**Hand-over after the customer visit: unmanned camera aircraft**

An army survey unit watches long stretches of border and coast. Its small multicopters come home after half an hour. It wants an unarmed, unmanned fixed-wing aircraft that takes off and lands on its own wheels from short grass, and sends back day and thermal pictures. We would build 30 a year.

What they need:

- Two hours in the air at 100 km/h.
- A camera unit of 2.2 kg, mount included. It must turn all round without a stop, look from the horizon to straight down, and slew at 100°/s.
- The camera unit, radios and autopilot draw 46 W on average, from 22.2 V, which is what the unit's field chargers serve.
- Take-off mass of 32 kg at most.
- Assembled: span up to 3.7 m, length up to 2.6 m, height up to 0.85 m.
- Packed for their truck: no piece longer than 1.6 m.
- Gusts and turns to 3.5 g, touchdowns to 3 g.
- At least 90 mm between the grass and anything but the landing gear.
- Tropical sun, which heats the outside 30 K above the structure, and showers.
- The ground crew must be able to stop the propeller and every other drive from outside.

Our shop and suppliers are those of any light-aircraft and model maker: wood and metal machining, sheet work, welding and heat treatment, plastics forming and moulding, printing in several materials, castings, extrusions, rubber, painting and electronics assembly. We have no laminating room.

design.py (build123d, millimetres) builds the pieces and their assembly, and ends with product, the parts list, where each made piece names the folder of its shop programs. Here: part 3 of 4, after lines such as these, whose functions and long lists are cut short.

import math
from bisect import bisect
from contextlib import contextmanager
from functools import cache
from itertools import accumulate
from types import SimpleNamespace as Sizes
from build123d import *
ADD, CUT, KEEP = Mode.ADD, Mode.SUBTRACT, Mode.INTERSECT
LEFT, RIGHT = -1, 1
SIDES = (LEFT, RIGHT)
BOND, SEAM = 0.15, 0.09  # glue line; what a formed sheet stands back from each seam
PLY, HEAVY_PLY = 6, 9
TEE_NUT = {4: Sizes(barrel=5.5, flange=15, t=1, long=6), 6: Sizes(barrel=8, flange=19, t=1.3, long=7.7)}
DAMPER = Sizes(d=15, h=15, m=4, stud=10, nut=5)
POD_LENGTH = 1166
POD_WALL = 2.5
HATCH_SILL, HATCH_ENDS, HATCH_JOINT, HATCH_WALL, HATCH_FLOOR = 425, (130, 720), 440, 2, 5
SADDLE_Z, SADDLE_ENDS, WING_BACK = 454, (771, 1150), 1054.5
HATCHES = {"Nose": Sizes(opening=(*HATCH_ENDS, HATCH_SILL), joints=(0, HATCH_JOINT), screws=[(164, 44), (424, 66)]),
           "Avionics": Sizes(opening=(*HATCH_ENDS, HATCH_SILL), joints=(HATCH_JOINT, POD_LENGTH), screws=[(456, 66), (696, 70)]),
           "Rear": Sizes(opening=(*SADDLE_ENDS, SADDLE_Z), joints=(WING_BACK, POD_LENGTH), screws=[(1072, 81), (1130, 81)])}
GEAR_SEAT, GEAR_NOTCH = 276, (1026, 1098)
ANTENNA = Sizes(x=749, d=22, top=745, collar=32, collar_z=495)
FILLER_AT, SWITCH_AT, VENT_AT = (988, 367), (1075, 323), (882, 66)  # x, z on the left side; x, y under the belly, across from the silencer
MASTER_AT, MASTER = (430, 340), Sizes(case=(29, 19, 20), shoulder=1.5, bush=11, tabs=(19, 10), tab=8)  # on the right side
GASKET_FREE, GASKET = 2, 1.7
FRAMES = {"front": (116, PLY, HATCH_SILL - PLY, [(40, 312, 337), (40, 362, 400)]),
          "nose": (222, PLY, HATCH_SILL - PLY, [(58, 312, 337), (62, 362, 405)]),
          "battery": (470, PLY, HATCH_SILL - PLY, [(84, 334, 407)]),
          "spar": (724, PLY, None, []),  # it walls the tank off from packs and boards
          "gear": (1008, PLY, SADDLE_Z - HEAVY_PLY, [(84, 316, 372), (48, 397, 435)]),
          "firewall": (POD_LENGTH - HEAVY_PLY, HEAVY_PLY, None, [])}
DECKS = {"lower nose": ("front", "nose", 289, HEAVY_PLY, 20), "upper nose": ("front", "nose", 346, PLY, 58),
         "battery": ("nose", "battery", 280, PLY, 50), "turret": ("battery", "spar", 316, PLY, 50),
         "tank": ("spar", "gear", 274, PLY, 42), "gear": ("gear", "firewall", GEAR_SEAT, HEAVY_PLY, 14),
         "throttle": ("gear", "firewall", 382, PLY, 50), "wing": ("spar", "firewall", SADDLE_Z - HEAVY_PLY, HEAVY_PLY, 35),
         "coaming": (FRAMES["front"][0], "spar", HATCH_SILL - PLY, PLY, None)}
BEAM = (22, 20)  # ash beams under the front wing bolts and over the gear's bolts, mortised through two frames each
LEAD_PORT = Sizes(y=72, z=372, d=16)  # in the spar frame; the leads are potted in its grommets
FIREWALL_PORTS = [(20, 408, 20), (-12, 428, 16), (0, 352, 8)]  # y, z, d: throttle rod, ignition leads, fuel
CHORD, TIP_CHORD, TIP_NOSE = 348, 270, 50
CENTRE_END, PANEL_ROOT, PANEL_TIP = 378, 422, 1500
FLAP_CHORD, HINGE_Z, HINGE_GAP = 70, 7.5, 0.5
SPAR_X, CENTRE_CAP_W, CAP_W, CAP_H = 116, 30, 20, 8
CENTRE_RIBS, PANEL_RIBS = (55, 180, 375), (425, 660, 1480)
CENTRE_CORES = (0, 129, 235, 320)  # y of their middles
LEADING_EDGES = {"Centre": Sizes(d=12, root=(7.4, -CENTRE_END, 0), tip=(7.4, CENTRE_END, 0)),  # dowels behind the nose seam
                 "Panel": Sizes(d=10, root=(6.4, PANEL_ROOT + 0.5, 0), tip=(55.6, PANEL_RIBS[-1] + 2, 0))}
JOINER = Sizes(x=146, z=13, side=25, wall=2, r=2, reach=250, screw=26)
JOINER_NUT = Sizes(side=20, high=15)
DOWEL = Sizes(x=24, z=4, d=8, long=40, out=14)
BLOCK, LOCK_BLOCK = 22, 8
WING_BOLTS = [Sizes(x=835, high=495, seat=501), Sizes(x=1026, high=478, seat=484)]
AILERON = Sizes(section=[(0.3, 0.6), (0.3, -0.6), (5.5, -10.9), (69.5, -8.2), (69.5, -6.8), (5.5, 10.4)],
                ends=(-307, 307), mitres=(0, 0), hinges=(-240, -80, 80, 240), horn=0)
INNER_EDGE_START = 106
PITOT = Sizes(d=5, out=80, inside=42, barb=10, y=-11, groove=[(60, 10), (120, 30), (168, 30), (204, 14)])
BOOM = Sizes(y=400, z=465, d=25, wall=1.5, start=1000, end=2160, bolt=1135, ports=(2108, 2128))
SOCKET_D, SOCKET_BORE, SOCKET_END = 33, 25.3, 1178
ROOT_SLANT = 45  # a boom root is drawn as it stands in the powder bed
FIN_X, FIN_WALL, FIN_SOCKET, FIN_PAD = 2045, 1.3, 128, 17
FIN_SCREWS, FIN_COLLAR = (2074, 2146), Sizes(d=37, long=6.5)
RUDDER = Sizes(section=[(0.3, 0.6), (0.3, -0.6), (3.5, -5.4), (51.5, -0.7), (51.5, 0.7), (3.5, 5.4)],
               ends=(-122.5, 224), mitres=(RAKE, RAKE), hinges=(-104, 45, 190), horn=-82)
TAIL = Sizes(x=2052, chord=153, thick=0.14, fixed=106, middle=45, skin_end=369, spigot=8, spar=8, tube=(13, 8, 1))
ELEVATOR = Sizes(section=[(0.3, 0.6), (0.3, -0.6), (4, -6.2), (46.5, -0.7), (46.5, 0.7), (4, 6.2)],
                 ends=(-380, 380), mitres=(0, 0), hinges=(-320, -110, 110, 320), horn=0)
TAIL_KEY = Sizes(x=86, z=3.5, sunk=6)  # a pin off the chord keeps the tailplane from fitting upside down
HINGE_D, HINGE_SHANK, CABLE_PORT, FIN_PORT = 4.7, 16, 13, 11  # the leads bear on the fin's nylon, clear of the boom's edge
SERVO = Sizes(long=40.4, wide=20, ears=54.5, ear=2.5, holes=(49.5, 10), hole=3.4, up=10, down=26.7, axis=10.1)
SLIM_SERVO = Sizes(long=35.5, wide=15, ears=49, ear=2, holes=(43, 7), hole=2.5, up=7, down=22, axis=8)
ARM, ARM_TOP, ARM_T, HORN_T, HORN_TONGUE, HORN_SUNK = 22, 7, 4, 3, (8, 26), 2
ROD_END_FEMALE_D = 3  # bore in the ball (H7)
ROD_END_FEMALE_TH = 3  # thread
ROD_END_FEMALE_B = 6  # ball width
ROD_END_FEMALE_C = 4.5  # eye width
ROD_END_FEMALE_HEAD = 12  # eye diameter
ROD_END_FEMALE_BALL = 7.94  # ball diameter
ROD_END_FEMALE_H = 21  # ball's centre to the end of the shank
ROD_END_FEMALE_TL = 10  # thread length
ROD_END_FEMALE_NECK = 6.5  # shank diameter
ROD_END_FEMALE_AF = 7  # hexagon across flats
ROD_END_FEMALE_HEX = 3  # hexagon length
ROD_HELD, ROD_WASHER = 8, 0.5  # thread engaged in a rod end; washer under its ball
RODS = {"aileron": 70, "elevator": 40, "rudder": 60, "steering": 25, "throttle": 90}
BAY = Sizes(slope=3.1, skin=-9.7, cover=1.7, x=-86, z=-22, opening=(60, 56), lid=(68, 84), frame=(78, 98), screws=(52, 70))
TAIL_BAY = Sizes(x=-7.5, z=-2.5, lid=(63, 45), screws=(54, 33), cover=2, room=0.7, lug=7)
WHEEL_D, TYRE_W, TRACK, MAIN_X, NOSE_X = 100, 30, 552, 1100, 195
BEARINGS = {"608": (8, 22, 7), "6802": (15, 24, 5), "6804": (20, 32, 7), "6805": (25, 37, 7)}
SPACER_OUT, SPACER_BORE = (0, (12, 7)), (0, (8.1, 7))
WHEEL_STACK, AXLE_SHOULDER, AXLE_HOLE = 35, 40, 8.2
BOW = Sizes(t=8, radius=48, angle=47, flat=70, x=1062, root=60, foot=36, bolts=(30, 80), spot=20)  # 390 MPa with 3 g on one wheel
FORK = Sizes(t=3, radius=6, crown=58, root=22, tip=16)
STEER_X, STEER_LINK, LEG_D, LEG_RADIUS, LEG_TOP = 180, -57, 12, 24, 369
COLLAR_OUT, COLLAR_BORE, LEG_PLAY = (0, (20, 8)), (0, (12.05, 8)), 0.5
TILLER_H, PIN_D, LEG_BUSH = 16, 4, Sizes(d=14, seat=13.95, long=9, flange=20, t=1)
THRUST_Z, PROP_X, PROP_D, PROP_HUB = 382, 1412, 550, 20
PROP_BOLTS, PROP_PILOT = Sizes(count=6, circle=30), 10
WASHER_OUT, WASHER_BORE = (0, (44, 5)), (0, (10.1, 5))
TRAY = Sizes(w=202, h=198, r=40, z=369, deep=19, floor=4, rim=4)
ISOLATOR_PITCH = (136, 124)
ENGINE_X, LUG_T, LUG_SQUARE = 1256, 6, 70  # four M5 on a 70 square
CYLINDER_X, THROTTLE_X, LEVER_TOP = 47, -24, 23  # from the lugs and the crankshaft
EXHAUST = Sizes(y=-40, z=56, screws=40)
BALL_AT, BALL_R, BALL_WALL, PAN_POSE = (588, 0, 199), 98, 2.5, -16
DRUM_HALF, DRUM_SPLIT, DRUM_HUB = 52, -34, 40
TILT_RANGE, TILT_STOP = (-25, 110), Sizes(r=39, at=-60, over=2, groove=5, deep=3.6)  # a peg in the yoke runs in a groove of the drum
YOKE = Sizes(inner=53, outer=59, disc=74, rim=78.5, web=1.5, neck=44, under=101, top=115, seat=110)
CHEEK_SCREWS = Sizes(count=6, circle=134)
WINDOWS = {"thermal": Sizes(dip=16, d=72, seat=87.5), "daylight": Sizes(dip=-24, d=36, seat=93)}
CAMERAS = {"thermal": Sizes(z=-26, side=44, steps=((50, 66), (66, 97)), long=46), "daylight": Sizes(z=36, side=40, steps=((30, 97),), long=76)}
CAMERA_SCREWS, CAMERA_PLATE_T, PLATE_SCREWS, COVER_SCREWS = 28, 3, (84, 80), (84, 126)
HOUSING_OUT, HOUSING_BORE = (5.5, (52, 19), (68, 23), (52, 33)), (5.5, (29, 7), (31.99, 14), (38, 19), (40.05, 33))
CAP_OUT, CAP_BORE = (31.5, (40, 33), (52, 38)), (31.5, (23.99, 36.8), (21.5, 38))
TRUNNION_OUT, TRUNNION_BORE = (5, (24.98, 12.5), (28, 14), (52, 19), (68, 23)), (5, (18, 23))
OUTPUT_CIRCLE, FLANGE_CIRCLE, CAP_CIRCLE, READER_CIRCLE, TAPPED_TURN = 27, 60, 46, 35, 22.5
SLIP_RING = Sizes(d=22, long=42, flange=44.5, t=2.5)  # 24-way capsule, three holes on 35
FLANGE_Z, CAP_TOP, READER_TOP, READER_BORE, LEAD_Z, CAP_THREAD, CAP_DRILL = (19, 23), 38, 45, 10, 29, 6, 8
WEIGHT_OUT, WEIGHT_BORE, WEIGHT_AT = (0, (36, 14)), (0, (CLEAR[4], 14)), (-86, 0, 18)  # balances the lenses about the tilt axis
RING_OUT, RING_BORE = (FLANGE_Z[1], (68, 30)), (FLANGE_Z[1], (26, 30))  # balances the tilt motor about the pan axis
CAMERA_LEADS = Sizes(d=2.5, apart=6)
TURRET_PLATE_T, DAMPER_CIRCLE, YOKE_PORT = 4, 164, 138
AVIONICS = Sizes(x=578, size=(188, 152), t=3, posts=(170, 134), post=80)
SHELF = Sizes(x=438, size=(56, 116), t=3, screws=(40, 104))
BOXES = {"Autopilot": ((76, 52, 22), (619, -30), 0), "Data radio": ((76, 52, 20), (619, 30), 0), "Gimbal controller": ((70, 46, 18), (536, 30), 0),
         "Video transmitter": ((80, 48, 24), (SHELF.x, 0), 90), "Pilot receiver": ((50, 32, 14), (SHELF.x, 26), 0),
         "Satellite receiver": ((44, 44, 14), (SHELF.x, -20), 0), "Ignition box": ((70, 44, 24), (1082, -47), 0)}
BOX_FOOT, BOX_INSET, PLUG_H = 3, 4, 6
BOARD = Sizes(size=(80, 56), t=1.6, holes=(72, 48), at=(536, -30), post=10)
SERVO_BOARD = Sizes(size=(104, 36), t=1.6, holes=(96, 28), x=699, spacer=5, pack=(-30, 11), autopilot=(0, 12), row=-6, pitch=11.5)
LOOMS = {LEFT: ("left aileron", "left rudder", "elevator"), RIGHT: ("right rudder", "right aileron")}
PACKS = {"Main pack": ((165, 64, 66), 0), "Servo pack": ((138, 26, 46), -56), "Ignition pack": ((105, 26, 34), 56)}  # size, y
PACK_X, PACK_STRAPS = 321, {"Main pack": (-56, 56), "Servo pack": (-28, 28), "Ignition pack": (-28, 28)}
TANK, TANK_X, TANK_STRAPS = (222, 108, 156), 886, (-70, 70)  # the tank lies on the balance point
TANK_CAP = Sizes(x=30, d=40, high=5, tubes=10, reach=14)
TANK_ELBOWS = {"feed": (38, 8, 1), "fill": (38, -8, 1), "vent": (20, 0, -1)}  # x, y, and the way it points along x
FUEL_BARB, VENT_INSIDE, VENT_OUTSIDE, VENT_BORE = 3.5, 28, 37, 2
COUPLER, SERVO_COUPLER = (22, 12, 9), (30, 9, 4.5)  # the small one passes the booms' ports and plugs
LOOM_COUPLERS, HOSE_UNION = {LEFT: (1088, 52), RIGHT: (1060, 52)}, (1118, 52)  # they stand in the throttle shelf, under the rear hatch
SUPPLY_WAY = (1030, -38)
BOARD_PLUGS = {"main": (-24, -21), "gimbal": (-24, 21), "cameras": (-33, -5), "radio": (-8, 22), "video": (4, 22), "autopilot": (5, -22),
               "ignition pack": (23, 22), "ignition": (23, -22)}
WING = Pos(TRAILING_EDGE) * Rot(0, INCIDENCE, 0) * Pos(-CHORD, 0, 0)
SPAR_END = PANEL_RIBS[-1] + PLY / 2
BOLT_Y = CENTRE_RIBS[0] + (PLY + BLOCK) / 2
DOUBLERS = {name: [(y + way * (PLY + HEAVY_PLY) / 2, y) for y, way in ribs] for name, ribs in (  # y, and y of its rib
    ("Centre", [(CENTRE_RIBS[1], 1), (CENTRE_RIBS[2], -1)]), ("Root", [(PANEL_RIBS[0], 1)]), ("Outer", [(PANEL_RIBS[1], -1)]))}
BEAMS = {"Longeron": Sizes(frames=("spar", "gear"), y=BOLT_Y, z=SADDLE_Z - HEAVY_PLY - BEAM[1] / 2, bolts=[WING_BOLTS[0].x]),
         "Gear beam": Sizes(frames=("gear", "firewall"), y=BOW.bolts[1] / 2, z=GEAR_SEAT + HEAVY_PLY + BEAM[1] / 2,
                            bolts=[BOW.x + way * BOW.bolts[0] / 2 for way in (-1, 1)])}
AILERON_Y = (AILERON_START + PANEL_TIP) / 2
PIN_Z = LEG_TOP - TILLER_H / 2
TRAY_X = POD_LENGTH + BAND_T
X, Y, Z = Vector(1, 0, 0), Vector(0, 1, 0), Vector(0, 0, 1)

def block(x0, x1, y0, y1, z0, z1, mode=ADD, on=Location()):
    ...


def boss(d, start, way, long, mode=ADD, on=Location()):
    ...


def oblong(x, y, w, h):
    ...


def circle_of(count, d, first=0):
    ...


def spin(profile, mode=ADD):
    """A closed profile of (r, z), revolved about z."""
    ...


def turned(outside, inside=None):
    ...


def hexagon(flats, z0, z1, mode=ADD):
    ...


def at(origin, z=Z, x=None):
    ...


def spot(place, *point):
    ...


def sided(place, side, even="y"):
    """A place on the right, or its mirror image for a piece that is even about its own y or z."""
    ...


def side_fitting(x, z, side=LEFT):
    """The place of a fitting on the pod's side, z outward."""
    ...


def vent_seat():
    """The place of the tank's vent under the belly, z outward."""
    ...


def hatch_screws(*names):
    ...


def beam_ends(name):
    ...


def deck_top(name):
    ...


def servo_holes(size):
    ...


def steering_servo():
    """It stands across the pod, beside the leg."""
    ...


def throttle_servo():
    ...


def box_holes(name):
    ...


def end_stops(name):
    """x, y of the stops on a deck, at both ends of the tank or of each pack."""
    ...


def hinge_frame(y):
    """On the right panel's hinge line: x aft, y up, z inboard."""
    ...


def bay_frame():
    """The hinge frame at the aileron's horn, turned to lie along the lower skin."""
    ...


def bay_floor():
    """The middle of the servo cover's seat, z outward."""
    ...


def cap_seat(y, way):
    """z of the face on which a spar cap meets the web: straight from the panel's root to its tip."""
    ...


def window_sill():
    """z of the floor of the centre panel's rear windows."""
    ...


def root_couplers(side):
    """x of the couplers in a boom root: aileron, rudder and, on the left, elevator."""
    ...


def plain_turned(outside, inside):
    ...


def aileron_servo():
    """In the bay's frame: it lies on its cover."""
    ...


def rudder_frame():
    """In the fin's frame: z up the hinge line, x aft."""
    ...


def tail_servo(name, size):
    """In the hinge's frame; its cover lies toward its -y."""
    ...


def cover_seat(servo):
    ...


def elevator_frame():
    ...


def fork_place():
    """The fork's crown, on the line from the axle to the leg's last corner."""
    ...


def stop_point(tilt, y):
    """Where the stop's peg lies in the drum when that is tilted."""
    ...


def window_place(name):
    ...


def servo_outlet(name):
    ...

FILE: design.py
def make_rod_end_female_body():
    with BuildPart() as body:
        with Locations(Location((0, 0, 0), (90, 0, 0))):
            Cylinder(ROD_END_FEMALE_HEAD / 2, ROD_END_FEMALE_C)
        fillet(body.edges().filter_by(GeomType.CIRCLE), ROD_END_FEMALE_C * 0.15)
        with Locations((0, 0, -ROD_END_FEMALE_H)):
            Cylinder(ROD_END_FEMALE_NECK / 2, ROD_END_FEMALE_H - ROD_END_FEMALE_BALL / 4 - ROD_END_FEMALE_HEAD / 4, align=(Align.CENTER, Align.CENTER, Align.MIN))
        with BuildSketch(Plane.XY.offset(-ROD_END_FEMALE_H)):
            RegularPolygon(ROD_END_FEMALE_AF / 2, 6, major_radius=False)
        extrude(amount=ROD_END_FEMALE_HEX)
        with Locations((0, 0, -ROD_END_FEMALE_H)):
            Cylinder(ROD_END_FEMALE_TH / 2, ROD_END_FEMALE_TL, align=(Align.CENTER, Align.CENTER, Align.MIN), mode=Mode.SUBTRACT)  # tapped
        with Locations(Location((0, ROD_END_FEMALE_C / 2, 0), (90, 0, 0)), Location((0, -ROD_END_FEMALE_C / 2, 0), (90, 0, 0))):
            Cylinder(ROD_END_FEMALE_BALL * 0.35 + ROD_END_FEMALE_HEAD * 0.15, ROD_END_FEMALE_C * 0.1, mode=Mode.SUBTRACT)  # the race lies a little below the eye's faces
        Sphere(ROD_END_FEMALE_BALL / 2 + 0.03, mode=Mode.SUBTRACT)
    return body.part


def make_rod_end_female_ball():
    with BuildPart() as ball:
        Sphere(ROD_END_FEMALE_BALL / 2)
        Box(ROD_END_FEMALE_BALL, ROD_END_FEMALE_B, ROD_END_FEMALE_BALL, mode=Mode.INTERSECT)
        with Locations(Location((0, 0, 0), (90, 0, 0))):
            Cylinder(ROD_END_FEMALE_D / 2, ROD_END_FEMALE_B, mode=Mode.SUBTRACT)
    return ball.part


def make_rod(long):
    return plain_turned((-long, (3, 0)), None)


def make_hinge_fork():
    with BuildPart() as fork:
        Sphere(HINGE_D / 2 - 0.1)
        boss(HINGE_D, (-0.6, 0, 0), -X, HINGE_SHANK - 0.6)
        block(-2.4, 3, -3, 3, -0.85, 0.85, CUT)
        Cylinder(0.7, 2)
    return fork.part


def make_hinge_tongue():
    with BuildPart() as tongue:
        Cylinder(1.9, 1.6)
        block(0, 3, -1.4, 1.4, -0.8, 0.8)
        boss(HINGE_D, (2.6, 0, 0), X, HINGE_SHANK - 2.6)
        Hole(0.74)
    return tongue.part


def make_bearing_ring(name, outer):
    d, outside, wide = BEARINGS[name]
    split_at = d + 0.32 * (outside - d)
    return plain_turned((0, (outside if outer else split_at, wide)), (0, (split_at + 0.4 if outer else d, wide)))


def make_cap_screw(m, long):
    head, key = {2.5: (4.5, 2), 3: (5.5, 2.5), 4: (7, 3), 5: (8.5, 4), 6: (10, 5)}[m]
    with BuildPart() as screw:
        turned((-long, (m, 0), (head, m)))
        hexagon(key, m / 2, m, CUT)
    return screw.part


def make_button_screw(m, long):
    head, key = {4: (7.6, 2.5), 6: (10.5, 4)}[m]
    with BuildPart() as screw:
        spin([(0, -long), (m / 2, -long), (m / 2, 0), (head / 2, 0), (head / 2, 0.1 * m), (0.4 * head, 0.38 * m), (0.25 * head, 0.55 * m), (0, 0.55 * m)])
        hexagon(key, 0.2 * m, m, CUT)
    return screw.part


def make_tapping_screw(d, long):
    with BuildPart() as screw:
        spin([(0, -long), (0.1 * d, -long), (d / 2, 0.8 * d - long), (d / 2, 0), (0.95 * d, 0), (0.95 * d, 0.48 * d), (0.62 * d, 0.83 * d), (0, 0.83 * d)])
        with Locations((0, 0, 0.83 * d)):
            Box(d, 0.2 * d, 0.8 * d, mode=CUT)
            Box(0.2 * d, d, 0.8 * d, mode=CUT)
    return screw.part


def make_nut(m, flats, high, collar=0):
    with BuildPart() as nut:
        hexagon(flats, 0, high)
        if collar:  # holds the nylon ring
            spin([(0, high), (0.47 * flats, high), (0.4 * flats, high + collar), (0, high + collar)])
        Hole(m / 2)
    return nut.part


def make_ring(inside, outside, z0, z1):
    with BuildPart() as ring:
        boss(outside, (0, 0, z0), Z, z1 - z0)
        Hole(inside / 2)
    return ring.part


def make_tee_nut(m):
    size = TEE_NUT[m]  # without its prongs
    with BuildPart() as nut:
        turned((-size.long, (size.barrel, 0), (size.flange, size.t)))
        Hole(m / 2)
    return nut.part


# ======== Fitting: where each copy goes, what it moves with, what holds it, and in which order

# Machine screws without a locknut are set with medium threadlocker; those of wing, tail and hatches have a nylon patch
AIRFRAME = "airframe"
PLACES, BODIES = {}, {AIRFRAME: []}
JOINS, JOINTS, LOOPS, DRIVES, ORDER = [], [], [], [], [[]]
BALL = Pos(BALL_AT) * Rot(0, 0, PAN_POSE)
ENGINE = Pos(ENGINE_X, 0, THRUST_Z)
HAND = {LEFT: "left", RIGHT: "right"}
SERVO_BOARD_SEAT = Pos(SERVO_BOARD.x, 0, HATCH_SILL + SERVO_BOARD.spacer) * Rot(0, 0, 90)
TRAY_TOP = deck_top("turret") + AVIONICS.post + DAMPER.h + AVIONICS.t


def copy(piece, place, body=AIRFRAME):
    PLACES.setdefault(piece, []).append(place)
    BODIES.setdefault(body, []).append(name := f"{piece}-{len(PLACES[piece])}")
    return name


def step(names, way=None, travel=60):
    """way: where it comes from, or a list of straight moves from its place outward."""
    route = {} if way is None else {"path": [list(move) for move in way]} if isinstance(way, list) else {"from": list(way), "travel": travel}
    ORDER[-1].append({"put": names} | route)


def join(how, name, *others):
    JOINS.extend([name, other, how] for other in others)


def put(piece, place, way=None, travel=60, body=AIRFRAME, **held):
    """One copy in a step of its own; held: glue=[copies], press=[copies]."""
    step([name := copy(piece, place, body)], way, travel)
    for how, others in held.items():
        join(how, name, *others)
    return name


def up(place):
    return Plane(place).z_dir


def fasten(piece, places, body=AIRFRAME, travel=25, **held):
    """Screws, nuts and inserts, each along its own axis."""
    return [put(piece, place, up(place), travel, body, **held) for place in places]


@contextmanager
def group(name, way=None, travel=60):
    ORDER.append([])
    yield
    steps = ORDER.pop()
    ORDER[-1].append({"group": name, "steps": steps})
    step(["@" + name], way, travel)


def hinge(name, on, point, axis, swing=None):
    JOINTS.append({"name": name, "type": "hinge", "on": on, "moves": name, "at": list(point), "axis": list(axis)} | ({"range": list(swing)} if swing else {}))


def fit_bearing(size, place, way, inner_body, outer_body, travel=40):
    rings = copy(f"Bearing {size} inner ring", place, inner_body), copy(f"Bearing {size} outer ring", place, outer_body)
    step(list(rings), way, travel)
    return rings


def fit_servo(name, size, place, arm_way, way, travel=40):
    kind, stall, speed = ("Servo", 2, 375) if size is SERVO else ("Slim servo", 2.2, 400)
    arm = at(spot(place, 0, 0, size.up + ARM_TOP), up(place), arm_way)
    parts = [copy(f"{kind} case", place), copy(f"{kind} arm", arm, f"{name} servo")]
    step(parts, way, travel)
    # The arm turns only as far as the joint that it drives 1:1, where range and rating are given
    hinge(f"{name} servo", AIRFRAME, arm.position, up(arm))
    DRIVES.append({"joint": name, "by": parts, "rated": round(stall / 3, 2), "peak": stall, "speed": speed, "brake": False})
    fasten("Tapping screw 2.9x9.5" if size is SERVO else "Tapping screw 2.2x6.5", [place * Pos(x, y, size.ear) for x, y in servo_holes(size)])
    return arm


def fit_pushrod(name, kind, arm, pivot, way_in=None):
    """A parallelogram from a servo's arm to an equal lever that turns about pivot."""
    axis, lever, rod = up(arm), Plane(arm).x_dir, f"{name} rod"
    seats = [arm.position + lever * ARM, pivot + lever * ARM]
    along = (seats[1] - seats[0]).normalized()
    centres = [seat + axis * (ROD_WASHER + ROD_END_FEMALE_B / 2) for seat in seats]
    for seat, body in zip(seats, (f"{name} servo", name)):
        fasten("Washer M3", [at(seat, axis)], body, 10)
    with group(rod, way_in or axis, 14):
        put(f"Pushrod M3x{RODS[kind]}", at(centres[1] - along * (ROD_END_FEMALE_H - ROD_HELD), along), body=rod)
        for centre, way, body in zip(centres, (along, -along), (f"{name} servo", name)):
            eye = at(centre, -way, axis.cross(way))
            put("Nut M3", at(centre + way * ROD_END_FEMALE_H, way, axis.cross(way)), -way, 14, rod)  # locks the rod end
            step([copy("Rod end", eye, rod), copy("Rod end ball", eye, body)], -way, 12)
    for centre, body in zip(centres, (f"{name} servo", name)):
        fasten("Screw M3x10", [at(centre + axis * ROD_END_FEMALE_B / 2, axis)], body, 14)
    hinge(rod, f"{name} servo", centres[0], axis)  # both rod ends are balls that tilt 13 degrees as well
    LOOPS.append({"between": [rod, name], "at": list(centres[1]), "axis": list(axis)})


def fit_surface(name, piece, size, frame_place, side, fixed, swing, even="y"):
    """A control surface with horn and hinges; frame_place is the right-hand one."""
    place = sided(frame_place, side, even)
    aft, out = Plane(place).x_dir, Plane(sided(frame_place * Rot(180, 0, 0), side, "z")).y_dir
    with group(name, aft, 40):
        surface = put(piece, place, body=name)
        put("Horn", sided(frame_place * Pos(0, 0, size.horn) * Rot(180, 0, 0), side, "z"), out, 20, name, glue=[surface])
        for z in size.hinges:
            fork, tongue = copy("Hinge fork", place * Pos(0, 0, z)), copy("Hinge tongue", place * Pos(0, 0, z), name)
            step([fork, tongue], -aft, 25)
            join("glue", fork, fixed)
            join("glue", tongue, surface)
    hinge(name, AIRFRAME, place.position, up(place), (-swing, swing))


def fit_box(name, z, screw):
    _, centre, turn = BOXES[name]
    put(name, Pos(*centre, z) * Rot(0, 0, turn), Z, 220)
    fasten(screw, [Pos(x, y, z + BOX_FOOT) for x, y in box_holes(name)])


def fit_strap(store, place, plate):
    """Threaded while the skeleton is bare, and left open until its pack or tank is in."""
    ORDER[-1].append({"put": [name := copy(f"{store} strap", place)], "in_place": "threaded"})
    join("tie", name, f"{store}-1", plate)  # drawn closed by its hook and loop


def fit_tee_nuts(m, places, plate):
    fasten(f"Tee nut M{m}", places, travel=12, press=[plate])  # held by its prongs


def fit_skeleton():
    """Frames and decks, from the firewall forward. Gives their copies."""
    plates = {}

    def upright(name, piece, way=-X):
        plates[name + " frame"] = put(piece, at((FRAMES[name][0], 0, 0), X, Y), way, 30)

    def level(name, piece, way=-X, travel=30):
        plates[name] = put(piece, Pos(0, 0, DECKS[name][2]), way, travel)

    def under(name, points):
        return [at((x, y, DECKS[name][2]), -Z, X) for x, y in points]

    def beams(name, way, nut_side):
        """A pair of beams, with tee nuts above (1) or below (-1)."""
        size = BEAMS[name]
        for side in SIDES:
            beam = put(name, at((sum(beam_ends(name)) / 2, side * size.y, size.z), X, Y), way, 30)
            fit_tee_nuts(6, [at((x, side * size.y, size.z + nut_side * BEAM[1] / 2), Z * nut_side, X) for x in size.bolts], beam)
            yield beam

    def stops(name):
        for x, y in end_stops(name):
            put("End stop", at((x, y, deck_top(name)), X, Y), Z, 20, glue=[plates[name]])

    upright("firewall", "Firewall", None)
    fit_tee_nuts(6, [at((POD_LENGTH - HEAVY_PLY, y, z), -X) for y, z in oblong(0, TRAY.z, *ISOLATOR_PITCH)], plates["firewall frame"])
    level("gear", "Gear plate")
    gear_beams = list(beams("Gear beam", -X, 1))
    level("throttle", "Throttle shelf")
    for x, y in LOOM_COUPLERS.values():  # only the socket half of a coupler is glued; its plug pulls out
        put("Lead coupler", at((x - COUPLER[2] / 2, y, DECKS["throttle"][2] + COUPLER[0] / 2), X, Z), Z, 20, glue=[plates["throttle"]])
    fasten("Hose union", [Pos(*HOSE_UNION, deck_top("throttle"))])
    fasten("Panel nut", under("throttle", [HOSE_UNION]))
    upright("gear", "Gear frame")
    longerons = list(beams("Longeron", Z, -1))
    level("wing", "Wing plate", travel=450)
    fit_tee_nuts(6, under("wing", [(WING_BOLTS[1].x, side * BOLT_Y) for side in SIDES]), plates["wing"])
    fit_tee_nuts(4, under("wing", hatch_screws("Rear")), plates["wing"])
    level("tank", "Tank deck")
    stops("tank")
    for x in TANK_STRAPS:
        fit_strap("Tank", Pos(TANK_X + x, 0, deck_top("tank")), plates["tank"])
    upright("spar", "Spar frame")
    fasten("Frame grommet", [at((FRAMES["spar"][0], side * LEAD_PORT.y, LEAD_PORT.z), -X) for side in SIDES])
    level("turret", "Turret deck")
    seats, posts = [(BALL_AT[0] + x, y) for x, y in circle_of(4, DAMPER_CIRCLE, 45)], oblong(AVIONICS.x, 0, *AVIONICS.posts)
    fasten("Damper", [Pos(x, y, deck_top("turret")) for x, y in seats])
    fasten("Nut M4", under("turret", seats))
    fasten("Tray post", [Pos(x, y, deck_top("turret")) for x, y in posts])
    fasten("Screw M4x12", under("turret", posts))
    upright("battery", "Battery frame")
    level("battery", "Battery deck")
    stops("battery")
    for name, (_, y) in PACKS.items():
        for x in PACK_STRAPS[name]:
            fit_strap(name, Pos(PACK_X + x, y, deck_top("battery")), plates["battery"])
    upright("nose", "Nose frame")
    level("lower nose", "Lower nose plate")
    fasten("Leg bush", under("lower nose", [(STEER_X, 0)]), press=[plates["lower nose"]])
    level("upper nose", "Upper nose plate")
    fasten("Leg bush", [Pos(STEER_X, 0, deck_top("upper nose"))], press=[plates["upper nose"]])
    upright("front", "Front frame")
    level("coaming", "Coaming", Z, 120)
    fit_tee_nuts(4, under("coaming", hatch_screws("Nose", "Avionics")), plates["coaming"])
    for name, (ahead, behind, *_) in DECKS.items():
        join("glue", plates[name], *[plates[end + " frame"] for end in (ahead, behind) if end in FRAMES])
    join("glue", plates["coaming"], plates["front frame"], plates["nose frame"], plates["battery frame"])
    join("glue", plates["wing"], plates["gear frame"])
    for pair, name, plate in ((longerons, "Longeron", "wing"), (gear_beams, "Gear beam", "gear")):
        for beam in pair:
            join("glue", beam, plates[plate], *[plates[end + " frame"] for end in BEAMS[name].frames])
    return list(plates.values())


def fit_stores():
    """Antenna, tank, packs and receivers, through the saddle and the hatches."""
    fasten("Antenna", [Pos(ANTENNA.x, 0, SADDLE_Z)], travel=70)
    put("Panel nut", at((ANTENNA.x, 0, DECKS["wing"][2]), -Z), [Z * -10, X * 40, Z * 120])
    put("Tank", Pos(TANK_X, 0, deck_top("tank")), Z, 220)
    fit_box("Video transmitter", deck_top("battery"), "Tapping screw 2.9x9.5")
    put("Receiver shelf", Pos(SHELF.x, 0, HATCH_SILL), Z)
    fasten("Tapping screw 2.9x9.5", [Pos(x, y, HATCH_SILL + SHELF.t) for x, y in oblong(SHELF.x, 0, *SHELF.screws)])
    for name in ("Satellite receiver", "Pilot receiver"):
        fit_box(name, HATCH_SILL + SHELF.t, "Screw M3x6")
    for name, (_, y) in PACKS.items():
        put(name, Pos(PACK_X, y, deck_top("battery")), Z, 220)


def fit_hatches():
    for seal in ("Main hatch seal", "Rear hatch seal"):
        put(seal, Location(), Z, 100, glue=["Left pod half-1", "Right pod half-1"])
    for name, screw in zip(HATCHES, ("Screw M4x12", "Screw M4x12", "Screw M4x16")):
        put(f"{name} hatch", Location(), Z, 100)
        fasten(screw, [Pos(x, y, HATCHES[name].opening[2] + HATCH_FLOOR) for x, y in hatch_screws(name)], travel=90)


def fit_pod(plates):
    with group("left pod half", -Y, 150):
        left = put("Left pod half", Pos(0, -SEAM, 0), glue=plates)
        for piece, where in (("Fuel filler", FILLER_AT), ("Stop switch", SWITCH_AT)):
            fasten("Panel gasket", [place := Pos(0, -SEAM, 0) * side_fitting(*where)])
            fasten(piece, [place * Pos(0, 0, GASKET)])
            fasten("Panel nut", [place * at((0, 0, -POD_WALL - 0.1), -Z)])
    with group("right pod half", Y, 150):
        right = put("Right pod half", Pos(0, SEAM, 0), glue=plates + [left])
        place = Pos(0, SEAM, 0) * side_fitting(*MASTER_AT, RIGHT)
        put("Master switch", place * Pos(0, 0, -POD_WALL - 0.1), -up(place), 40)
        fasten("Panel gasket", [place], travel=35)
        fasten("Panel nut", [place * Pos(0, 0, GASKET)], travel=35)
    fasten("Vent nipple", [vent_seat()], travel=40, glue=[right])

def fit_wheel(name, place, carrier, way, head_side=0):
    """place: the wheel's middle, z toward the axle's head; head_side: the thickness of a fork's blade there."""
    axis, wide = up(place), SPACER_OUT[1][1]
    with group(name, way, 120):
        hub = put("Wheel hub", place, body=name)
        put("Tyre", place, axis, 40, name, glue=[hub])
        join("press", fit_bearing("608", place * Pos(0, 0, wide / 2), axis, carrier, name)[1], hub)
        put("Wheel spacer", place * Pos(0, 0, -wide / 2), -axis, 30, carrier)
        join("press", fit_bearing("608", place * Pos(0, 0, -1.5 * wide), -axis, carrier, name)[1], hub)
        put("Wheel spacer", place * Pos(0, 0, 1.5 * wide), axis, 20, carrier)
        put("Wheel spacer", place * Pos(0, 0, -WHEEL_STACK / 2), -axis, 20, carrier)
    head = place * Pos(0, 0, WHEEL_STACK / 2 + head_side)
    fasten("Axle", [head], carrier, 60)
    fasten("Washer M6", [head * at((0, 0, -AXLE_SHOULDER - 1), -Z)], carrier)
    fasten("Locknut M6", [head * at((0, 0, -AXLE_SHOULDER - 2.6), -Z)], carrier)
    hinge(name, carrier, place.position, -Y)


def fit_nose_gear():
    body = "steering"
    with group("nose leg", -Z, 130):
        leg = put("Nose leg", Pos(STEER_X, 0, 0), body=body)
        join("weld", *[put("Fork blade", fork_place() * Rot(0, 0, 90 - 90 * side), Y * side, 20, body, weld=[leg]) for side in SIDES])
        put("Leg collar", Pos(STEER_X, 0, DECKS["lower nose"][2] - LEG_BUSH.t - COLLAR_OUT[1][1]), Z, 100, body, weld=[leg])
    tiller = put("Tiller", lever := Pos(STEER_X, 0, LEG_TOP) * Rot(0, 0, 180 + STEER_LINK), Z, 130, body)
    fasten("Spring pin", [at((STEER_X, 0, PIN_Z), X)], body, 120, press=[leg, tiller])  # drawn closed to its hole
    arm = fit_servo(body, SERVO, steering_servo(), Plane(lever).y_dir, Z, 160)
    hinge(body, AIRFRAME, (STEER_X, 0, deck_top("lower nose")), Z, (-30, 30))
    fit_pushrod(body, body, arm, Vector(STEER_X, 0, LEG_TOP), [Z * 14, Y * 28, Z * 106])
    fit_wheel("nose wheel", at((NOSE_X, 0, WHEEL_D / 2), -Y, X), body, -up(fork_place()), FORK.t)


def fit_main_gear():
    put("Main bow", Pos(BOW.x, 0, GEAR_SEAT - BOW.t), -Z)
    fasten("Screw M6x40", [at((x, y, GEAR_SEAT - BOW.t), -Z) for x, y in oblong(BOW.x, 0, *BOW.bolts)])
    for side in SIDES:
        fit_wheel(f"{HAND[side]} wheel", at((MAIN_X, side * TRACK / 2, WHEEL_D / 2), Y * side, X), AIRFRAME, Y * side)


def fit_motor(name, place, fixed, turn=0, slip_ring=False):
    """The direct-drive module of the joint of that name."""
    axis = up(place)
    housing = put("Motor housing", place, body=fixed)
    fasten("Lead sleeve", [place * at((HOUSING_OUT[-1][0] / 2, 0, LEAD_Z), X)], fixed, glue=[housing])
    lower = fit_bearing("6804", place * Pos(0, 0, HOUSING_BORE[1][1]), axis, name, fixed)
    stator = put("Stator", place, axis, 30, fixed, glue=[housing])
    shaft = put("Motor shaft", place * Rot(0, 0, turn), -axis, 50, name, press=[lower[0]])
    put("Rotor spacer", place, axis, 35, name)
    rotor = put("Rotor", place, axis, 35, name, glue=[shaft])
    put("Circlip", place, axis, 20, name, snap=[shaft])
    with group(f"{name} cap", axis, 20):
        cap = put("Motor cap", place, body=fixed)
        put("Cap shim", place * Pos(0, 0, CAP_BORE[1][1]), -axis, 20, fixed)
        upper = fit_bearing("6802", place * Pos(0, 0, CAP_OUT[0]), -axis, name, fixed)
    join("press", lower[1], housing)
    join("press", upper[1], cap)
    join("press", upper[0], shaft)
    fasten("Screw M2.5x10", [place * Pos(x, y, CAP_TOP) for x, y in circle_of(4, CAP_CIRCLE, 45)], fixed)
    put("Encoder ring", place, axis, 15, name, glue=[shaft])
    reader = put("Encoder reader", place, axis, 15, fixed)
    if slip_ring:
        step([copy("Slip ring", place, fixed), core := copy("Slip ring rotor", place, name)], axis, 25)
        join("glue", core, shaft)
    else:
        fasten("Blanking bung", [place * Pos(0, 0, READER_TOP)], fixed, press=[reader])
    screw, seat = ("Screw M2.5x16", READER_TOP + SLIP_RING.t) if slip_ring else ("Screw M2.5x12", READER_TOP)
    fasten(screw, [place * Pos(x, y, seat) for x, y in circle_of(3, READER_CIRCLE, 90)], fixed)
    DRIVES.append({"joint": name, "by": [stator, rotor], "rated": 0.1, "peak": 0.28, "speed": 120, "brake": False})


def fit_turret():
    pan, sight, across = Pos(BALL_AT) * Pos(0, 0, YOKE.top), Plane(BALL).x_dir, Plane(BALL).y_dir
    hubs = {side: BALL * at((0, side * DRUM_HUB, 0), Y * side, Z) for side in SIDES}
    flange = circle_of(4, FLANGE_CIRCLE, 45)
    put("Turret plate", Pos(BALL_AT[0], 0, top := deck_top("turret") + DAMPER.h), Z, 170)
    fasten("Screw M4x8", [Pos(BALL_AT[0] + x, y, top + TURRET_PLATE_T) for x, y in circle_of(4, DAMPER_CIRCLE, 45)])
    with group("turret", -Z, 200):
        fit_motor("pan", pan, AIRFRAME, PAN_POSE, slip_ring=True)
        yoke = put("Yoke", BALL, -Z, 20, "pan")
        fasten("Screw M3x10", [BALL * at((x, y, YOKE.seat), -Z) for x, y in circle_of(4, OUTPUT_CIRCLE, 45)], "pan")
        fasten("Insert M3", [hub * Pos(x, y, FLANGE_Z[0]) for hub in hubs.values() for x, y in flange], "pan", press=[yoke])  # knurled and melted in
        shell = put("Camera drum", BALL, -Z, 200, "tilt")
        with group("tilt motor", across, 40):
            fit_motor("tilt", hubs[RIGHT], "pan")
        fasten("Screw M3x10", [BALL * at((x, DRUM_HUB - 5, z), -Y) for x, z in circle_of(4, OUTPUT_CIRCLE, 45)], "tilt", 120)
        cup = put("Bearing cup", hubs[LEFT], -across, 30, "tilt", glue=[shell])
        join("press", fit_bearing("6805", hubs[LEFT] * Pos(0, 0, TRUNNION_OUT[0]), -across, "pan", "tilt")[1], cup)
        trunnion = put("Trunnion", hubs[LEFT], -across, 30, "pan")  # it slides into its bearing
        fasten("Lead bung", [hubs[LEFT] * Pos(0, 0, FLANGE_Z[1])], "pan", press=[trunnion])
        fasten("Balance ring", [hubs[LEFT]], "pan")
        for screw, side, seat in (("Screw M3x16", LEFT, RING_OUT[1][1]), ("Screw M3x8", RIGHT, FLANGE_Z[1])):
            fasten(screw, [hubs[side] * Pos(x, y, seat) for x, y in flange], "pan")
        put("Peg", BALL * at(stop_point(0, -YOKE.outer), Y), -across, 20, "pan", glue=[yoke])
        with group("cameras", -sight, 140):
            put("Camera plate", BALL * at((DRUM_SPLIT, 0, 0), X, Y), body="tilt")
            for name, size in CAMERAS.items():
                put(f"{name.capitalize()} camera", BALL * at((DRUM_SPLIT + CAMERA_PLATE_T, 0, size.z), X, Y), sight, 110, "tilt")
                fasten("Screw M3x8", [BALL * at((DRUM_SPLIT, y, z), -X) for y, z in oblong(0, size.z, CAMERA_SCREWS, CAMERA_SCREWS)], "tilt")
        fasten("Tapping screw 2.9x9.5", [BALL * at((DRUM_SPLIT, y, z), -X) for y, z in oblong(0, 0, *PLATE_SCREWS)], "tilt")
        fasten("Drum gasket", [BALL * at((DRUM_SPLIT, 0, 0), -X, Y)], "tilt", glue=[shell])
        with group("drum cover", -sight, 60):
            cover, seat = put("Drum cover", BALL, body="tilt"), BALL * at(WEIGHT_AT, X)
            fasten("Insert M4", [seat], "tilt", press=[cover])
            fasten("Balance weight", [seat], "tilt", 70)
            fasten("Screw M4x20", [seat * Pos(0, 0, WEIGHT_OUT[1][1])], "tilt", 70)
        fasten("Tapping screw 2.9x9.5", [BALL * at((DRUM_SPLIT - 3, y, z), -X) for y, z in oblong(0, 0, *COVER_SCREWS)], "tilt", 60)
        for name in WINDOWS:
            fasten(f"{name.capitalize()} window", [BALL * window_place(name)], "tilt", glue=[shell])
        for side in SIDES:
            fasten("Cheek", [cheek := BALL * at((0, 0, 0), Y * side, X * -side)], "pan", 50)
            fasten("Tapping screw 2.9x9.5", [cheek * Pos(x, y, YOKE.outer + 4) for x, y in circle_of(CHEEK_SCREWS.count, CHEEK_SCREWS.circle)], "pan")
    fasten("Screw M3x8", [pan * Pos(x, y, FLANGE_Z[1] + TURRET_PLATE_T) for x, y in circle_of(4, FLANGE_CIRCLE, TAPPED_TURN)])
    hinge("pan", AIRFRAME, pan.position, Z)
    hinge("tilt", "pan", BALL_AT, across, TILT_RANGE)


def fit_avionics():
    fasten("Damper", [Pos(x, y, deck_top("turret") + AVIONICS.post) for x, y in oblong(AVIONICS.x, 0, *AVIONICS.posts)])
    with group("avionics tray", Z, 120):
        put("Avionics tray", Pos(AVIONICS.x, 0, TRAY_TOP - AVIONICS.t))
        for name in ("Autopilot", "Data radio", "Gimbal controller"):
            fit_box(name, TRAY_TOP, "Screw M3x6")
        holes = oblong(*BOARD.at, *BOARD.holes)
        fasten("Board post", [Pos(x, y, TRAY_TOP) for x, y in holes])
        put("Power board", Pos(*BOARD.at, TRAY_TOP + BOARD.post), Z)
        fasten("Screw M3x6", [Pos(x, y, TRAY_TOP + BOARD.post + BOARD.t) for x, y in holes])
    fasten("Screw M4x8", [Pos(x, y, TRAY_TOP) for x, y in oblong(AVIONICS.x, 0, *AVIONICS.posts)])
    holes = oblong(0, 0, *SERVO_BOARD.holes)
    fasten("Board spacer", [SERVO_BOARD_SEAT * Pos(x, y, -SERVO_BOARD.spacer) for x, y in holes])
    put("Servo board", SERVO_BOARD_SEAT, Z, 90)
    fasten("Tapping screw 2.9x13", [SERVO_BOARD_SEAT * Pos(x, y, SERVO_BOARD.t) for x, y in holes])


def fit_engine():
    arm = fit_servo("throttle", SERVO, throttle_servo(), Y, Z, 130)
    fit_box("Ignition box", deck_top("throttle"), "Tapping screw 2.9x9.5")
    fasten("Engine isolator", [at((POD_LENGTH, y, z), X) for y, z in oblong(0, TRAY.z, *ISOLATOR_PITCH)])
    lugs, back = oblong(0, THRUST_Z, LUG_SQUARE, LUG_SQUARE), TRAY_X + TRAY.deep
    lever = ENGINE * at((THROTTLE_X, 0, LEVER_TOP), Z, Y)
    put("Tray band", at((POD_LENGTH, 0, TRAY.z), X, Y), X, glue=["Firewall-1"])
    with group("power unit", X):
        put("Engine tray", at((TRAY_X, 0, TRAY.z), X, Y))
        for piece, (y, z, _) in zip(("Lead grommet", "Hose grommet"), FIREWALL_PORTS[1:]):
            fasten(piece, [at((back, y, z), X)])
        fasten("Engine pillar", [at((back, y, z), X) for y, z in lugs])
        fasten("Screw M5x14", [at((back - TRAY.floor, y, z), -X) for y, z in lugs])
        parts = [copy("Crankcase", ENGINE), copy("Crankshaft", at((PROP_X - PROP_HUB / 2, 0, THRUST_Z), X, -Z), "propeller")]
        step(parts + [copy("Cylinder", ENGINE), copy("Plug cap", ENGINE), copy("Throttle lever", lever, "throttle")], X, 80)
        fasten("Screw M5x16", [at((ENGINE_X + LUG_T, y, z), X) for y, z in lugs])
    fasten("Screw M6x10", [at((back, y, z), X) for y, z in oblong(0, TRAY.z, *ISOLATOR_PITCH)])
    put("Silencer", ENGINE, -Y, 80)
    fasten("Screw M5x16", [ENGINE * at((CYLINDER_X + side * EXHAUST.screws / 2, EXHAUST.y - LUG_T, EXHAUST.z), -Y) for side in SIDES], travel=90)
    hinge("throttle", AIRFRAME, lever.position, Z, (-37.5, 37.5))
    fit_pushrod("throttle", "throttle", arm, lever.position, [Z, X * -260, Z * 120])
    hinge("propeller", AIRFRAME, (PROP_X, 0, THRUST_Z), X)
    DRIVES.append({"joint": "propeller", "by": parts, "rated": 5.5, "peak": 7, "speed": 7500 * 6, "brake": False})


def fit_propeller():
    hub = at((PROP_X, 0, THRUST_Z), X, -Z)
    fasten("Propeller", [hub], "propeller", 50)
    fasten("Propeller washer", [hub * Pos(0, 0, PROP_HUB / 2)], "propeller")
    seats = [hub * Pos(x, y, PROP_HUB / 2 + WASHER_OUT[1][1]) for x, y in circle_of(PROP_BOLTS.count, PROP_BOLTS.circle)]
    fasten("Screw M5x35", seats, "propeller", 45)


def fit_doublers(name, side, web, ribs):
    return [put(f"{name} doubler", WING * at((0, side * y, 0), -Y, X), up(WING), glue=[web, ribs[side * beside]]) for y, beside in DOUBLERS[name]]


def fit_leading_edge(name, side, ribs):
    root, tip = (Vector(x, side * y, z) for x, y, z in (LEADING_EDGES[name].root, LEADING_EDGES[name].tip))
    return put(f"{name} leading edge", WING * at(root, tip - root), -Plane(WING).x_dir, 30, glue=ribs)


def fit_centre_panel():
    above, aft = up(WING), Plane(WING).x_dir
    fasten("Saddle washer", [Pos(bolt.x, side * BOLT_Y, SADDLE_Z) for bolt in WING_BOLTS for side in SIDES], glue=["Wing plate-1"])
    with group("centre panel", Z, 320):
        web = put("Centre web", WING * at((SPAR_X, 0, 0), X, Y))
        ribs = {side * y: put("Centre rib" if y > CENTRE_RIBS[0] else "Saddle rib", WING * at((0, side * y, 0), -Y, X), above, glue=[web])
                for y in CENTRE_RIBS for side in SIDES}
        bearers = {side: put("Wing bearer", WING * at((0, side * BOLT_Y, 0), -Y, X), above, glue=[web, ribs[side * CENTRE_RIBS[0]]]) for side in SIDES}
        doublers = {side: fit_doublers("Centre", side, web, ribs) for side in SIDES}
        across = [*ribs.values(), *bearers.values()]
        caps = {way: put("Centre cap", WING * at((SPAR_X, 0, cap_seat(0, way) + way * CAP_H / 2), -Y, X), above * way, glue=[web, *across]) for way in (-1, 1)}
        rear = put("Centre rear spar", WING * at((CHORD - FLAP_CHORD - HEAVY_PLY / 2, 0, HINGE_Z), X, Y), aft, glue=across)
        nose = fit_leading_edge("Centre", RIGHT, ribs.values())
        joiners = {}
        for side in SIDES:
            joiners[side] = put("Joiner", WING * at((JOINER.x, side * PANEL_ROOT, JOINER.z), Y * side, -Z), Y * side, 220, glue=[ribs[side * y] for y in CENTRE_RIBS[1:]] + doublers[side])
            nut = (JOINER.x, side * (PANEL_ROOT + JOINER.screw), JOINER.z + JOINER.wall + (JOINER_NUT.high - JOINER.side) / 2)
            put("Joiner nut", WING * Pos(nut), Y * side, JOINER.reach, glue=[joiners[side]])
        lower = put("Lower centre skin", WING, -above, glue=[caps[-1], rear, nose, *ribs.values()])
        cores = [put("Middle aft core" if (part, y) == ("aft", 0) else f"Centre {part} core", WING * Pos(0, y, 0), above, glue=[lower])
                 for y in sorted({side * y for y in CENTRE_CORES for side in SIDES}) for part in ("nose", "aft")]
        upper = put("Upper centre skin", WING, above, glue=[caps[1], rear, nose, lower, *ribs.values(), *cores])
        put("Wing fairing", Location(), -aft, glue=[upper])
        for side in SIDES:
            for end, bolt in zip(("Front", "Rear"), WING_BOLTS):
                put(f"{end} wing bush", Pos(bolt.x, side * BOLT_Y, SADDLE_Z), Z, 70, glue=[bearers[side]])
            start = CENTRE_END if side == RIGHT else -INNER_EDGE_START
            put("Inner trailing edge", WING * at((CHORD - FLAP_CHORD + HINGE_GAP, start, HINGE_Z), -Y, X), aft, glue=[rear])
            with group(f"{HAND[side]} boom root", Y * side, 320):
                root = put(f"{HAND[side].capitalize()} boom root", WING * Pos(0, side * BOOM.y, 0) * Rot(0, -ROOT_SLANT, 0), glue=[joiners[side], ribs[side * CENTRE_RIBS[-1]], rear])
                fasten("Wing dowel", [WING * at((DOWEL.x, side * (PANEL_ROOT + DOWEL.out - DOWEL.long), DOWEL.z), Y * side)], travel=40, glue=[root])
                if side == RIGHT:  # its barb ends in the front window, where the hose is pushed on now
                    put("Pitot tube", WING * at((0, BOOM.y + PITOT.y, DOWEL.z), X), -aft, glue=[root])
            fasten("Joiner nose", [WING * at((JOINER.x, side * (PANEL_ROOT + JOINER.reach), JOINER.z), Y * side, X)], glue=[joiners[side]])
            for x in root_couplers(side):  # the socket half is glued; plug and latch stand proud of the boom root
                put("Servo coupler", WING * at((x, side * PANEL_ROOT, window_sill()), Z, Y * side), Y * side, glue=[root])
    for bolt, screw in zip(WING_BOLTS, ("Screw M6x80", "Screw M6x40")):
        fasten(screw, [Pos(bolt.x, side * BOLT_Y, bolt.seat) for side in SIDES], travel=90)


def fit_outer_panel(side):
    hand, name = HAND[side].capitalize(), f"{HAND[side]} aileron"
    above, aft = up(WING), Plane(WING).x_dir
    line, bay = WING * hinge_frame(AILERON_Y), WING * bay_frame()
    with group(f"{HAND[side]} panel", Y * side, 300):
        web = put("Panel web", sided(WING * at((SPAR_X, 0, 0), X, Y), side, "z"))
        ribs = [put(f"{piece} rib", WING * at((0, side * y, 0), -Y, X), above, glue=[web])
                for piece, y in zip(("Root", "Joiner", "Tip"), PANEL_RIBS)]
        doublers = [fit_doublers(which, side, web, {side * y: each for y, each in zip(PANEL_RIBS, ribs)}) for which in ("Root", "Outer")]
        caps = {}
        for way in (-1, 1):
            root, tip = (Vector(SPAR_X, side * y, cap_seat(y, way) + way * CAP_H / 2) for y in (PANEL_ROOT, SPAR_END))
            caps[way] = put("Panel cap", WING * at((root + tip) / 2, tip - root, X), above * way, glue=[web, *ribs])
        rear = put("Panel rear spar", sided(line * at((-HINGE_GAP - HEAVY_PLY / 2, 0, 0), X, -Z), side, "z"), aft, glue=ribs)
        nose = fit_leading_edge("Panel", side, ribs)
        lock = WING * at((JOINER.x, side * (PANEL_ROOT + JOINER.screw), JOINER.z - JOINER.side / 2 - LOCK_BLOCK), -Z, X)
        put("Lock block", lock * Pos(0, 0, -LOCK_BLOCK / 2), -above, glue=doublers[0])
        with group(f"{HAND[side]} lower skin", -above):
            lower = put(f"{hand} lower skin", WING)
            put("Servo frame", sided(bay * bay_floor(), side), above, 30, glue=[lower])
        join("glue", lower, caps[-1], rear, nose, *ribs)
        cores = [put(f"{hand} {where} {part} core", WING, above, glue=[lower]) for where in ("root", "outer") for part in ("nose", "aft")]
        upper = put(f"{hand} upper skin", WING, above, glue=[caps[1], rear, nose, lower, *ribs, *cores])
        put(f"{hand} winglet", WING, Y * side, 40, glue=[upper, lower, ribs[-1]])
        put(f"{hand} trailing edge", sided(WING * hinge_frame(PANEL_ROOT), side, "z"), aft, glue=[rear])
        out = up(sided(bay * bay_floor(), side))
        with group(f"{name} servo cover", out, 50):
            put(f"{hand} servo cover", sided(bay, side))
            arm = fit_servo(name, SERVO, sided(bay * aileron_servo(), side), -Plane(sided(line, side, "z")).y_dir, -out)
        fasten("Tapping screw 2.2x6.5", [sided(bay * bay_floor() * Pos(x, y, BAY.cover), side) for x, y in oblong(0, 0, *BAY.screws)])
        fit_surface(name, "Aileron", AILERON, line, side, rear, 20, "z")
        fit_pushrod(name, "aileron", arm, sided(line * Pos(0, 0, HORN_T / 2), side).position)
    fasten("Screw M4x20", [lock], travel=45)


def fit_tail_control(name, kind, piece, size, line, side, fixed):
    servo = line * tail_servo(kind, size)
    seat = cover_seat(servo)
    out = up(sided(seat, side))
    with group(f"{name} servo cover", out, 40):
        put("Tail servo cover" if side == RIGHT else "Left tail servo cover", sided(servo, side))
        arm = fit_servo(name, SLIM_SERVO, sided(servo, side), out, -out)
    fasten("Tapping screw 2.2x6.5", [sided(seat * Pos(x, y, TAIL_BAY.cover), side) for x, y in oblong(0, 0, *TAIL_BAY.screws)])
    fit_surface(name, piece, size, line, side, fixed, 25)
    fit_pushrod(name, kind, arm, sided(line * Pos(0, 0, size.horn - HORN_T / 2), side).position)


def fit_tailplane():
    tail, face = Pos(TAIL.x, 0, BOOM.z), BOOM.y - FIN_PAD
    centre = put("Tail centre", tail)
    tube = put("Tail tube", tail * at((TAIL.tube[0], 0, 0), -Y, X), Y, 450, glue=[centre])
    spar = put("Tail spar", tail * at((TAIL.fixed - TAIL.spar / 2, 0, 0), -Y, X), Y, 450, glue=[centre])
    for side in SIDES:
        end = put("Tail end rib", tail * Pos(0, side * TAIL.skin_end, 0) * Rot(90 - 90 * side, 0, 0), Y * side, 30, glue=[tube, spar])
        fasten("Insert M4", [at((x, side * face, BOOM.z), Y * side) for x in FIN_SCREWS], press=[end])
        if side == LEFT:
            put("Servo coupler", at((BOOM.ports[0], -face, BOOM.z - SERVO_COUPLER[2] / 2), Z, -Y), -Y, 30, glue=[end])
        else:
            fasten("Peg", [tail * at((TAIL_KEY.x, face - TAIL_KEY.sunk, TAIL_KEY.z), Y)], glue=[end])
        middle = tail * Pos(0, side * (TAIL.skin_end + TAIL.middle) / 2, 0)
        join("glue", *[put("Tail skin", middle * Rot(90 - 90 * way, 0, 0), Z * way, 30, glue=[centre, end, spar]) for way in (-1, 1)])
    fit_tail_control("elevator", "elevator", "Elevator", ELEVATOR, tail * elevator_frame(), RIGHT, spar)


def fit_tail():
    """A boom with its fin goes onto each end of the tailplane; then both booms go into the wing together."""
    with group("tail", X, 200):
        fit_tailplane()
        for side in SIDES:
            hand, fin = HAND[side].capitalize(), Pos(FIN_X, BOOM.y, BOOM.z)
            with group(f"{HAND[side]} boom", Y * side):
                boom = put("Boom", Pos(BOOM.start, side * BOOM.y, BOOM.z))
                bolts = [(BOOM.bolt, -X, Z)] + [(x, X, Y) for x in FIN_SCREWS]
                fasten("Boom plug", [at((x, side * BOOM.y, BOOM.z), way, across) for x, way, across in bolts], travel=160, glue=[boom])
                blade = put(f"{hand} fin", sided(fin, side), X, 140, glue=[boom])
                fit_tail_control(f"{HAND[side]} rudder", "rudder", f"{hand} rudder", RUDDER, fin * rudder_frame(), side, blade)
            fasten("Screw M4x40", [at((x, side * (BOOM.y + SOCKET_D / 2 - 1), BOOM.z), Y * side) for x in FIN_SCREWS], travel=50)
    for piece, way in (("Screw M4x40", 1), ("Locknut M4", -1)):
        fasten(piece, [at((BOOM.bolt, side * BOOM.y, BOOM.z + way * (SOCKET_D / 2 + 0.5)), Z * way) for side in SIDES], travel=50)


def fit_aircraft():
    fit_pod(fit_skeleton())
    fit_nose_gear()
    fit_main_gear()
    fit_engine()
    fit_turret()
    fit_avionics()
    fit_stores()
    fit_centre_panel()
    fit_tail()
    for side in SIDES:
        fit_outer_panel(side)
    fit_hatches()
    fit_propeller()


def lead(d, corners, finish="black rubber", body=AIRFRAME, end_body=None):
    """A cable along straight runs between corners, each rounded to four diameters where there is room."""
    corners = [Vector(corner) for corner in corners]
    ways = [(b - a).normalized() for a, b in zip(corners, corners[1:])]
    through = [[body, list(corners[0]), list(ways[0])]]
    for k, (before, after) in enumerate(zip(ways, ways[1:]), 1):
        room = [(corners[j] - corners[k]).length * (0.9 if j in (0, len(ways)) else 0.48) for j in (k - 1, k + 1)]
        back = min(max(4 * d * math.tan(math.radians(before.get_angle(after)) / 2), 2 * d), *room)
        through += [[body, list(corners[k] - before * back), list(before)], [body, list(corners[k] + after * back), list(after)]]
    through.append([body, list(corners[-1]), list(ways[-1])])
    for point in through[-5:] if end_body else ():
        point[0] = end_body
    return {"d": d, "finish": finish, "through": through}


def on(place, *points):
    return [spot(place, *point) for point in points]


def pod_harness():
    """The pod's leads and hoses."""
    # Each lead is drawn at its shortest, without its braided sleeve, ties and service loop, and each hose without its clips
    over, shelf = TRAY_TOP + 42, DECKS["throttle"][2]

    def socket(name, x, floor=TRAY_TOP, rise=over):
        """From a socket on a box or on the power board, straight up."""
        (_, _, high), (u, v), turn = BOXES.get(name, ((0, 0, BOARD.post + BOARD.t - PLUG_H), BOARD.at, 0))
        u, v = (u + x[0], v + x[1]) if isinstance(x, tuple) else (u, v + x) if turn else (u + x, v)
        return [(u, v, floor + high + PLUG_H), (u, v, rise)]

    def board(plug, rise=over):
        return socket("Power board", BOARD_PLUGS[plug], rise=rise)

    def outlet(point, rise=over):
        x, y, z = spot(SERVO_BOARD_SEAT, *point, SERVO_BOARD.t)
        return [(x, y, z), (x, y, rise)]

    def low(name, x, z):
        return socket(name, x, deck_top("battery"), z)[::-1]

    def drop(start, x, side, z, to_x, y=78):
        """Over the tray's edge, down through its notch and along the pod's side."""
        return start + [(x, side * 70, start[-1][2]), (x, side * y, z), (to_x, side * y, z)]

    def wall(side, k):
        """As one of three through a grommet in the spar frame, and aft beside the tank."""
        u, v = circle_of(3, 6, 90)[k]
        return [(x, side * (LEAD_PORT.y + u), z + v) for x, z in ((705, LEAD_PORT.z), (760, LEAD_PORT.z), (900, 335), (1030, 335))]

    def pack(name, way=0):
        (long, _, high), y = PACKS[name]
        return [(PACK_X + long / 2 - 8 + 2 * way, y, z) for z in (385, deck_top("battery") + high)]

    def poles(d, corners):
        """Plus and minus, side by side."""
        return [lead(d, [(x + way * 0.6 * d, y, z + way * 0.6 * d * (0 < k < len(corners) - 1)) for k, (x, y, z) in enumerate(corners)], finish)
                for way, finish in ((1, "red rubber"), (-1, "black rubber"))]

    def switched(name, plug, x, z, pole):
        """A pack's minus goes straight to its board, its plus through one pole of the master switch."""
        back = -POD_WALL - MASTER.shoulder - MASTER.case[2] - MASTER.tab
        fore, aft = (on(side_fitting(*MASTER_AT, RIGHT), *[(way * MASTER.tabs[0] / 2, pole * MASTER.tabs[1] / 2, back - out) for out in (22 - 5 * pole, 0)]) for way in (1, -1))
        return [lead(3, drop([(u, v - 2, w) for u, v, w in plug], x, LEFT, z, 440) + pack(name, -1)), lead(3, pack(name, 1)[::-1] + fore, "red rubber"),
                lead(3, drop([(u, v + 2, w) for u, v, w in plug], x, RIGHT, z, 462) + aft, "red rubber")]

    def ignition(x, z=432):
        return socket("Ignition box", x, deck_top("throttle"), z)

    def elbow(name, *corners):
        x, y, way = TANK_ELBOWS[name]
        z = deck_top("tank") + TANK[2] + TANK_CAP.tubes
        return lead(5, [(TANK_X + x + way * TANK_CAP.reach, y, z), (TANK_X + way * (TANK[0] / 2 - 12), y, z), *corners], "yellow plastic")

    def rising(point, z=shelf):
        return [(*point, 335), (*point, z)]

    pan_z, ring_z = BALL_AT[2] + YOKE.top, BALL_AT[2] + YOKE.top + READER_TOP + SLIP_RING.long
    switch = spot(side_fitting(*SWITCH_AT), 0, 0, GASKET - 22)
    steering = spot(steering_servo(), 0, SERVO.wide / 2, -22)
    return [
        *switched("Main pack", board("main", over + 8), 516, 388, 1),
        *switched("Servo pack", outlet(SERVO_BOARD.pack, over + 8), 600, 382, -1),
        *poles(2, drop(board("ignition pack", over + 6), 562, RIGHT, 394, 420) + pack("Ignition pack")),
        lead(3, board("autopilot") + socket("Autopilot", -26)[::-1]),
        lead(3, outlet(SERVO_BOARD.autopilot) + socket("Autopilot", 20)[::-1]),
        lead(3, board("gimbal") + socket("Gimbal controller", -22)[::-1], "red rubber"),
        lead(3, board("radio", over + 8) + socket("Data radio", -24, rise=over + 8)[::-1], "red rubber"),
        lead(3, drop(board("video", over + 11), 554, RIGHT, 376, 462) + low("Video transmitter", 0, 376), "red rubber"),
        lead(3, drop(board("ignition"), 570, LEFT, 364, 675) + wall(LEFT, 1) + [(1050, -55, switch.Z), (switch.X, -55, switch.Z), switch], "red rubber"),
        lead(3, [switch, (switch.X, SUPPLY_WAY[1], switch.Z), (*SUPPLY_WAY, switch.Z), (*SUPPLY_WAY, 432)] + ignition(-12)[::-1], "red rubber"),
        lead(4, ignition(20) + [(1120, -12, 429), (1212, -12, 429), (1206, -6, 500), (1218, 0, 540), (1252, 0, 558), (1285, 0, 549), spot(ENGINE, CYLINDER_X, 0, 140)], "steel"),
        lead(2, ignition(10, 428) + [(1115, -15, 425), (1204, -15, 425), (1230, -22, 392), spot(ENGINE, 0, -22, 10)]),
        lead(3, socket("Autopilot", -16) + socket("Data radio", -16)[::-1]),
        lead(3, socket("Autopilot", -11, rise=over + 4) + socket("Gimbal controller", 22, rise=over + 4)[::-1]),
        lead(3, socket("Autopilot", -6, rise=over + 14) + socket("Pilot receiver", 0, HATCH_SILL + SHELF.t, over + 14)[::-1]),
        lead(2, socket("Autopilot", -2, rise=over + 17) + socket("Satellite receiver", 0, HATCH_SILL + SHELF.t, over + 17)[::-1]),
        lead(3, drop(outlet(servo_outlet("steering")), 620, LEFT, 358, 340) + [(280, -38, 358), (240, steering.Y, steering.Z), steering]),
        lead(3, drop(outlet(servo_outlet("throttle")), 627, LEFT, 370, 675) + wall(LEFT, 2) + [(1064, 0, 368), (1086, 0, 368)]),
        *[lead(2.5, drop(outlet(servo_outlet(name), over + 4), 637, side, 376, 675) + wall(side, 0) + rising(LOOM_COUPLERS[side]))
          for side, loom in LOOMS.items() for name in loom],  # the leads of a loom are drawn on one line
        lead(4, drop(socket("Autopilot", 10, rise=over + 11), 622, RIGHT, 364, 675) + wall(RIGHT, 2) + rising(HOSE_UNION, deck_top("throttle") - 18), "clear"),
        lead(3, drop(socket("Data radio", 10), 629, RIGHT, 370, 675) + wall(RIGHT, 1)[:2] + [(ANTENNA.x, 0, 400), (ANTENNA.x, 0, 438)]),
        lead(3, drop(socket("Data radio", -4), 615, RIGHT, 370, 462) + low("Video transmitter", -12, 370)),
        lead(3, drop(socket("Gimbal controller", -14), 522, RIGHT, 362, 462) + low("Video transmitter", 12, 362)),
        lead(3, socket("Gimbal controller", -6) + [(530, 70, over), (530, 70, 356), (640, 45, 356), (640, 0, pan_z + LEAD_Z), (BALL_AT[0] + 19, 0, pan_z + LEAD_Z)]),
        lead(2, socket("Gimbal controller", 2) + [(538, 70, over), (538, 70, pan_z + 43), (538, 0, pan_z + 43), (BALL_AT[0] - 20, 0, pan_z + 43)]),
        *[lead(d, start + [(546, side * 70, over), (546, side * 70, ring_z + 11), (BALL_AT[0], side * 3, ring_z + 11), (BALL_AT[0], side * 3, ring_z)])
          for d, start, side in ((3, socket("Gimbal controller", 10), RIGHT), (2, board("cameras"), LEFT))],
        lead(2.5, on(BALL, (1.4, 0, 150), (1.4, 0, 106), (1.4, 57, 106), (1.4, 57, 68), (0, 69, 50), (0, 69, 19)), body="pan"),
        lead(2, on(BALL, (-1.4, 0, 150), (-1.4, 0, 106), (-1.4, 57, 106), (-1.4, 57, 68), (0, 83, 36), (0, 83, 20)), body="pan"),
        *[lead(CAMERA_LEADS.d, on(BALL, (u, 0, 150), (u, 0, 106), (u, -57, 106), (u, -57, 68), (x, -77, 42), (x, -77, 0), (x, -35, 0), (x, -35, size.z), (x, -size.side / 2 - 3, size.z)),
               body="pan", end_body="tilt") for u, x, size in zip((1.4, -1.4), (CAMERA_LEADS.apart / 2, -CAMERA_LEADS.apart / 2), CAMERAS.values())],
        elbow("feed", (1046, 8, 392), (1046, 0, 352), (1200, 0, 352), (1212, 0, 340), (ENGINE_X + THROTTLE_X, 0, 340), spot(ENGINE, THROTTLE_X, 0, -21)),
        elbow("fill", (1046, -8, 392), (1046, -8, 358), (1046, -64, 358), (FILLER_AT[0], -64, 364), spot(side_fitting(*FILLER_AT), 0, 0, GASKET - 20)),
        # The vent runs above the fuel to beyond the tank's nose before it turns down, so that it spills neither level nor in a climb
        elbow("vent", (762, 14, 424), (762, 40, 350), (762, VENT_AT[1], 320), (*VENT_AT, 320), spot(vent_seat(), 0, 0, -VENT_INSIDE)),
    ]
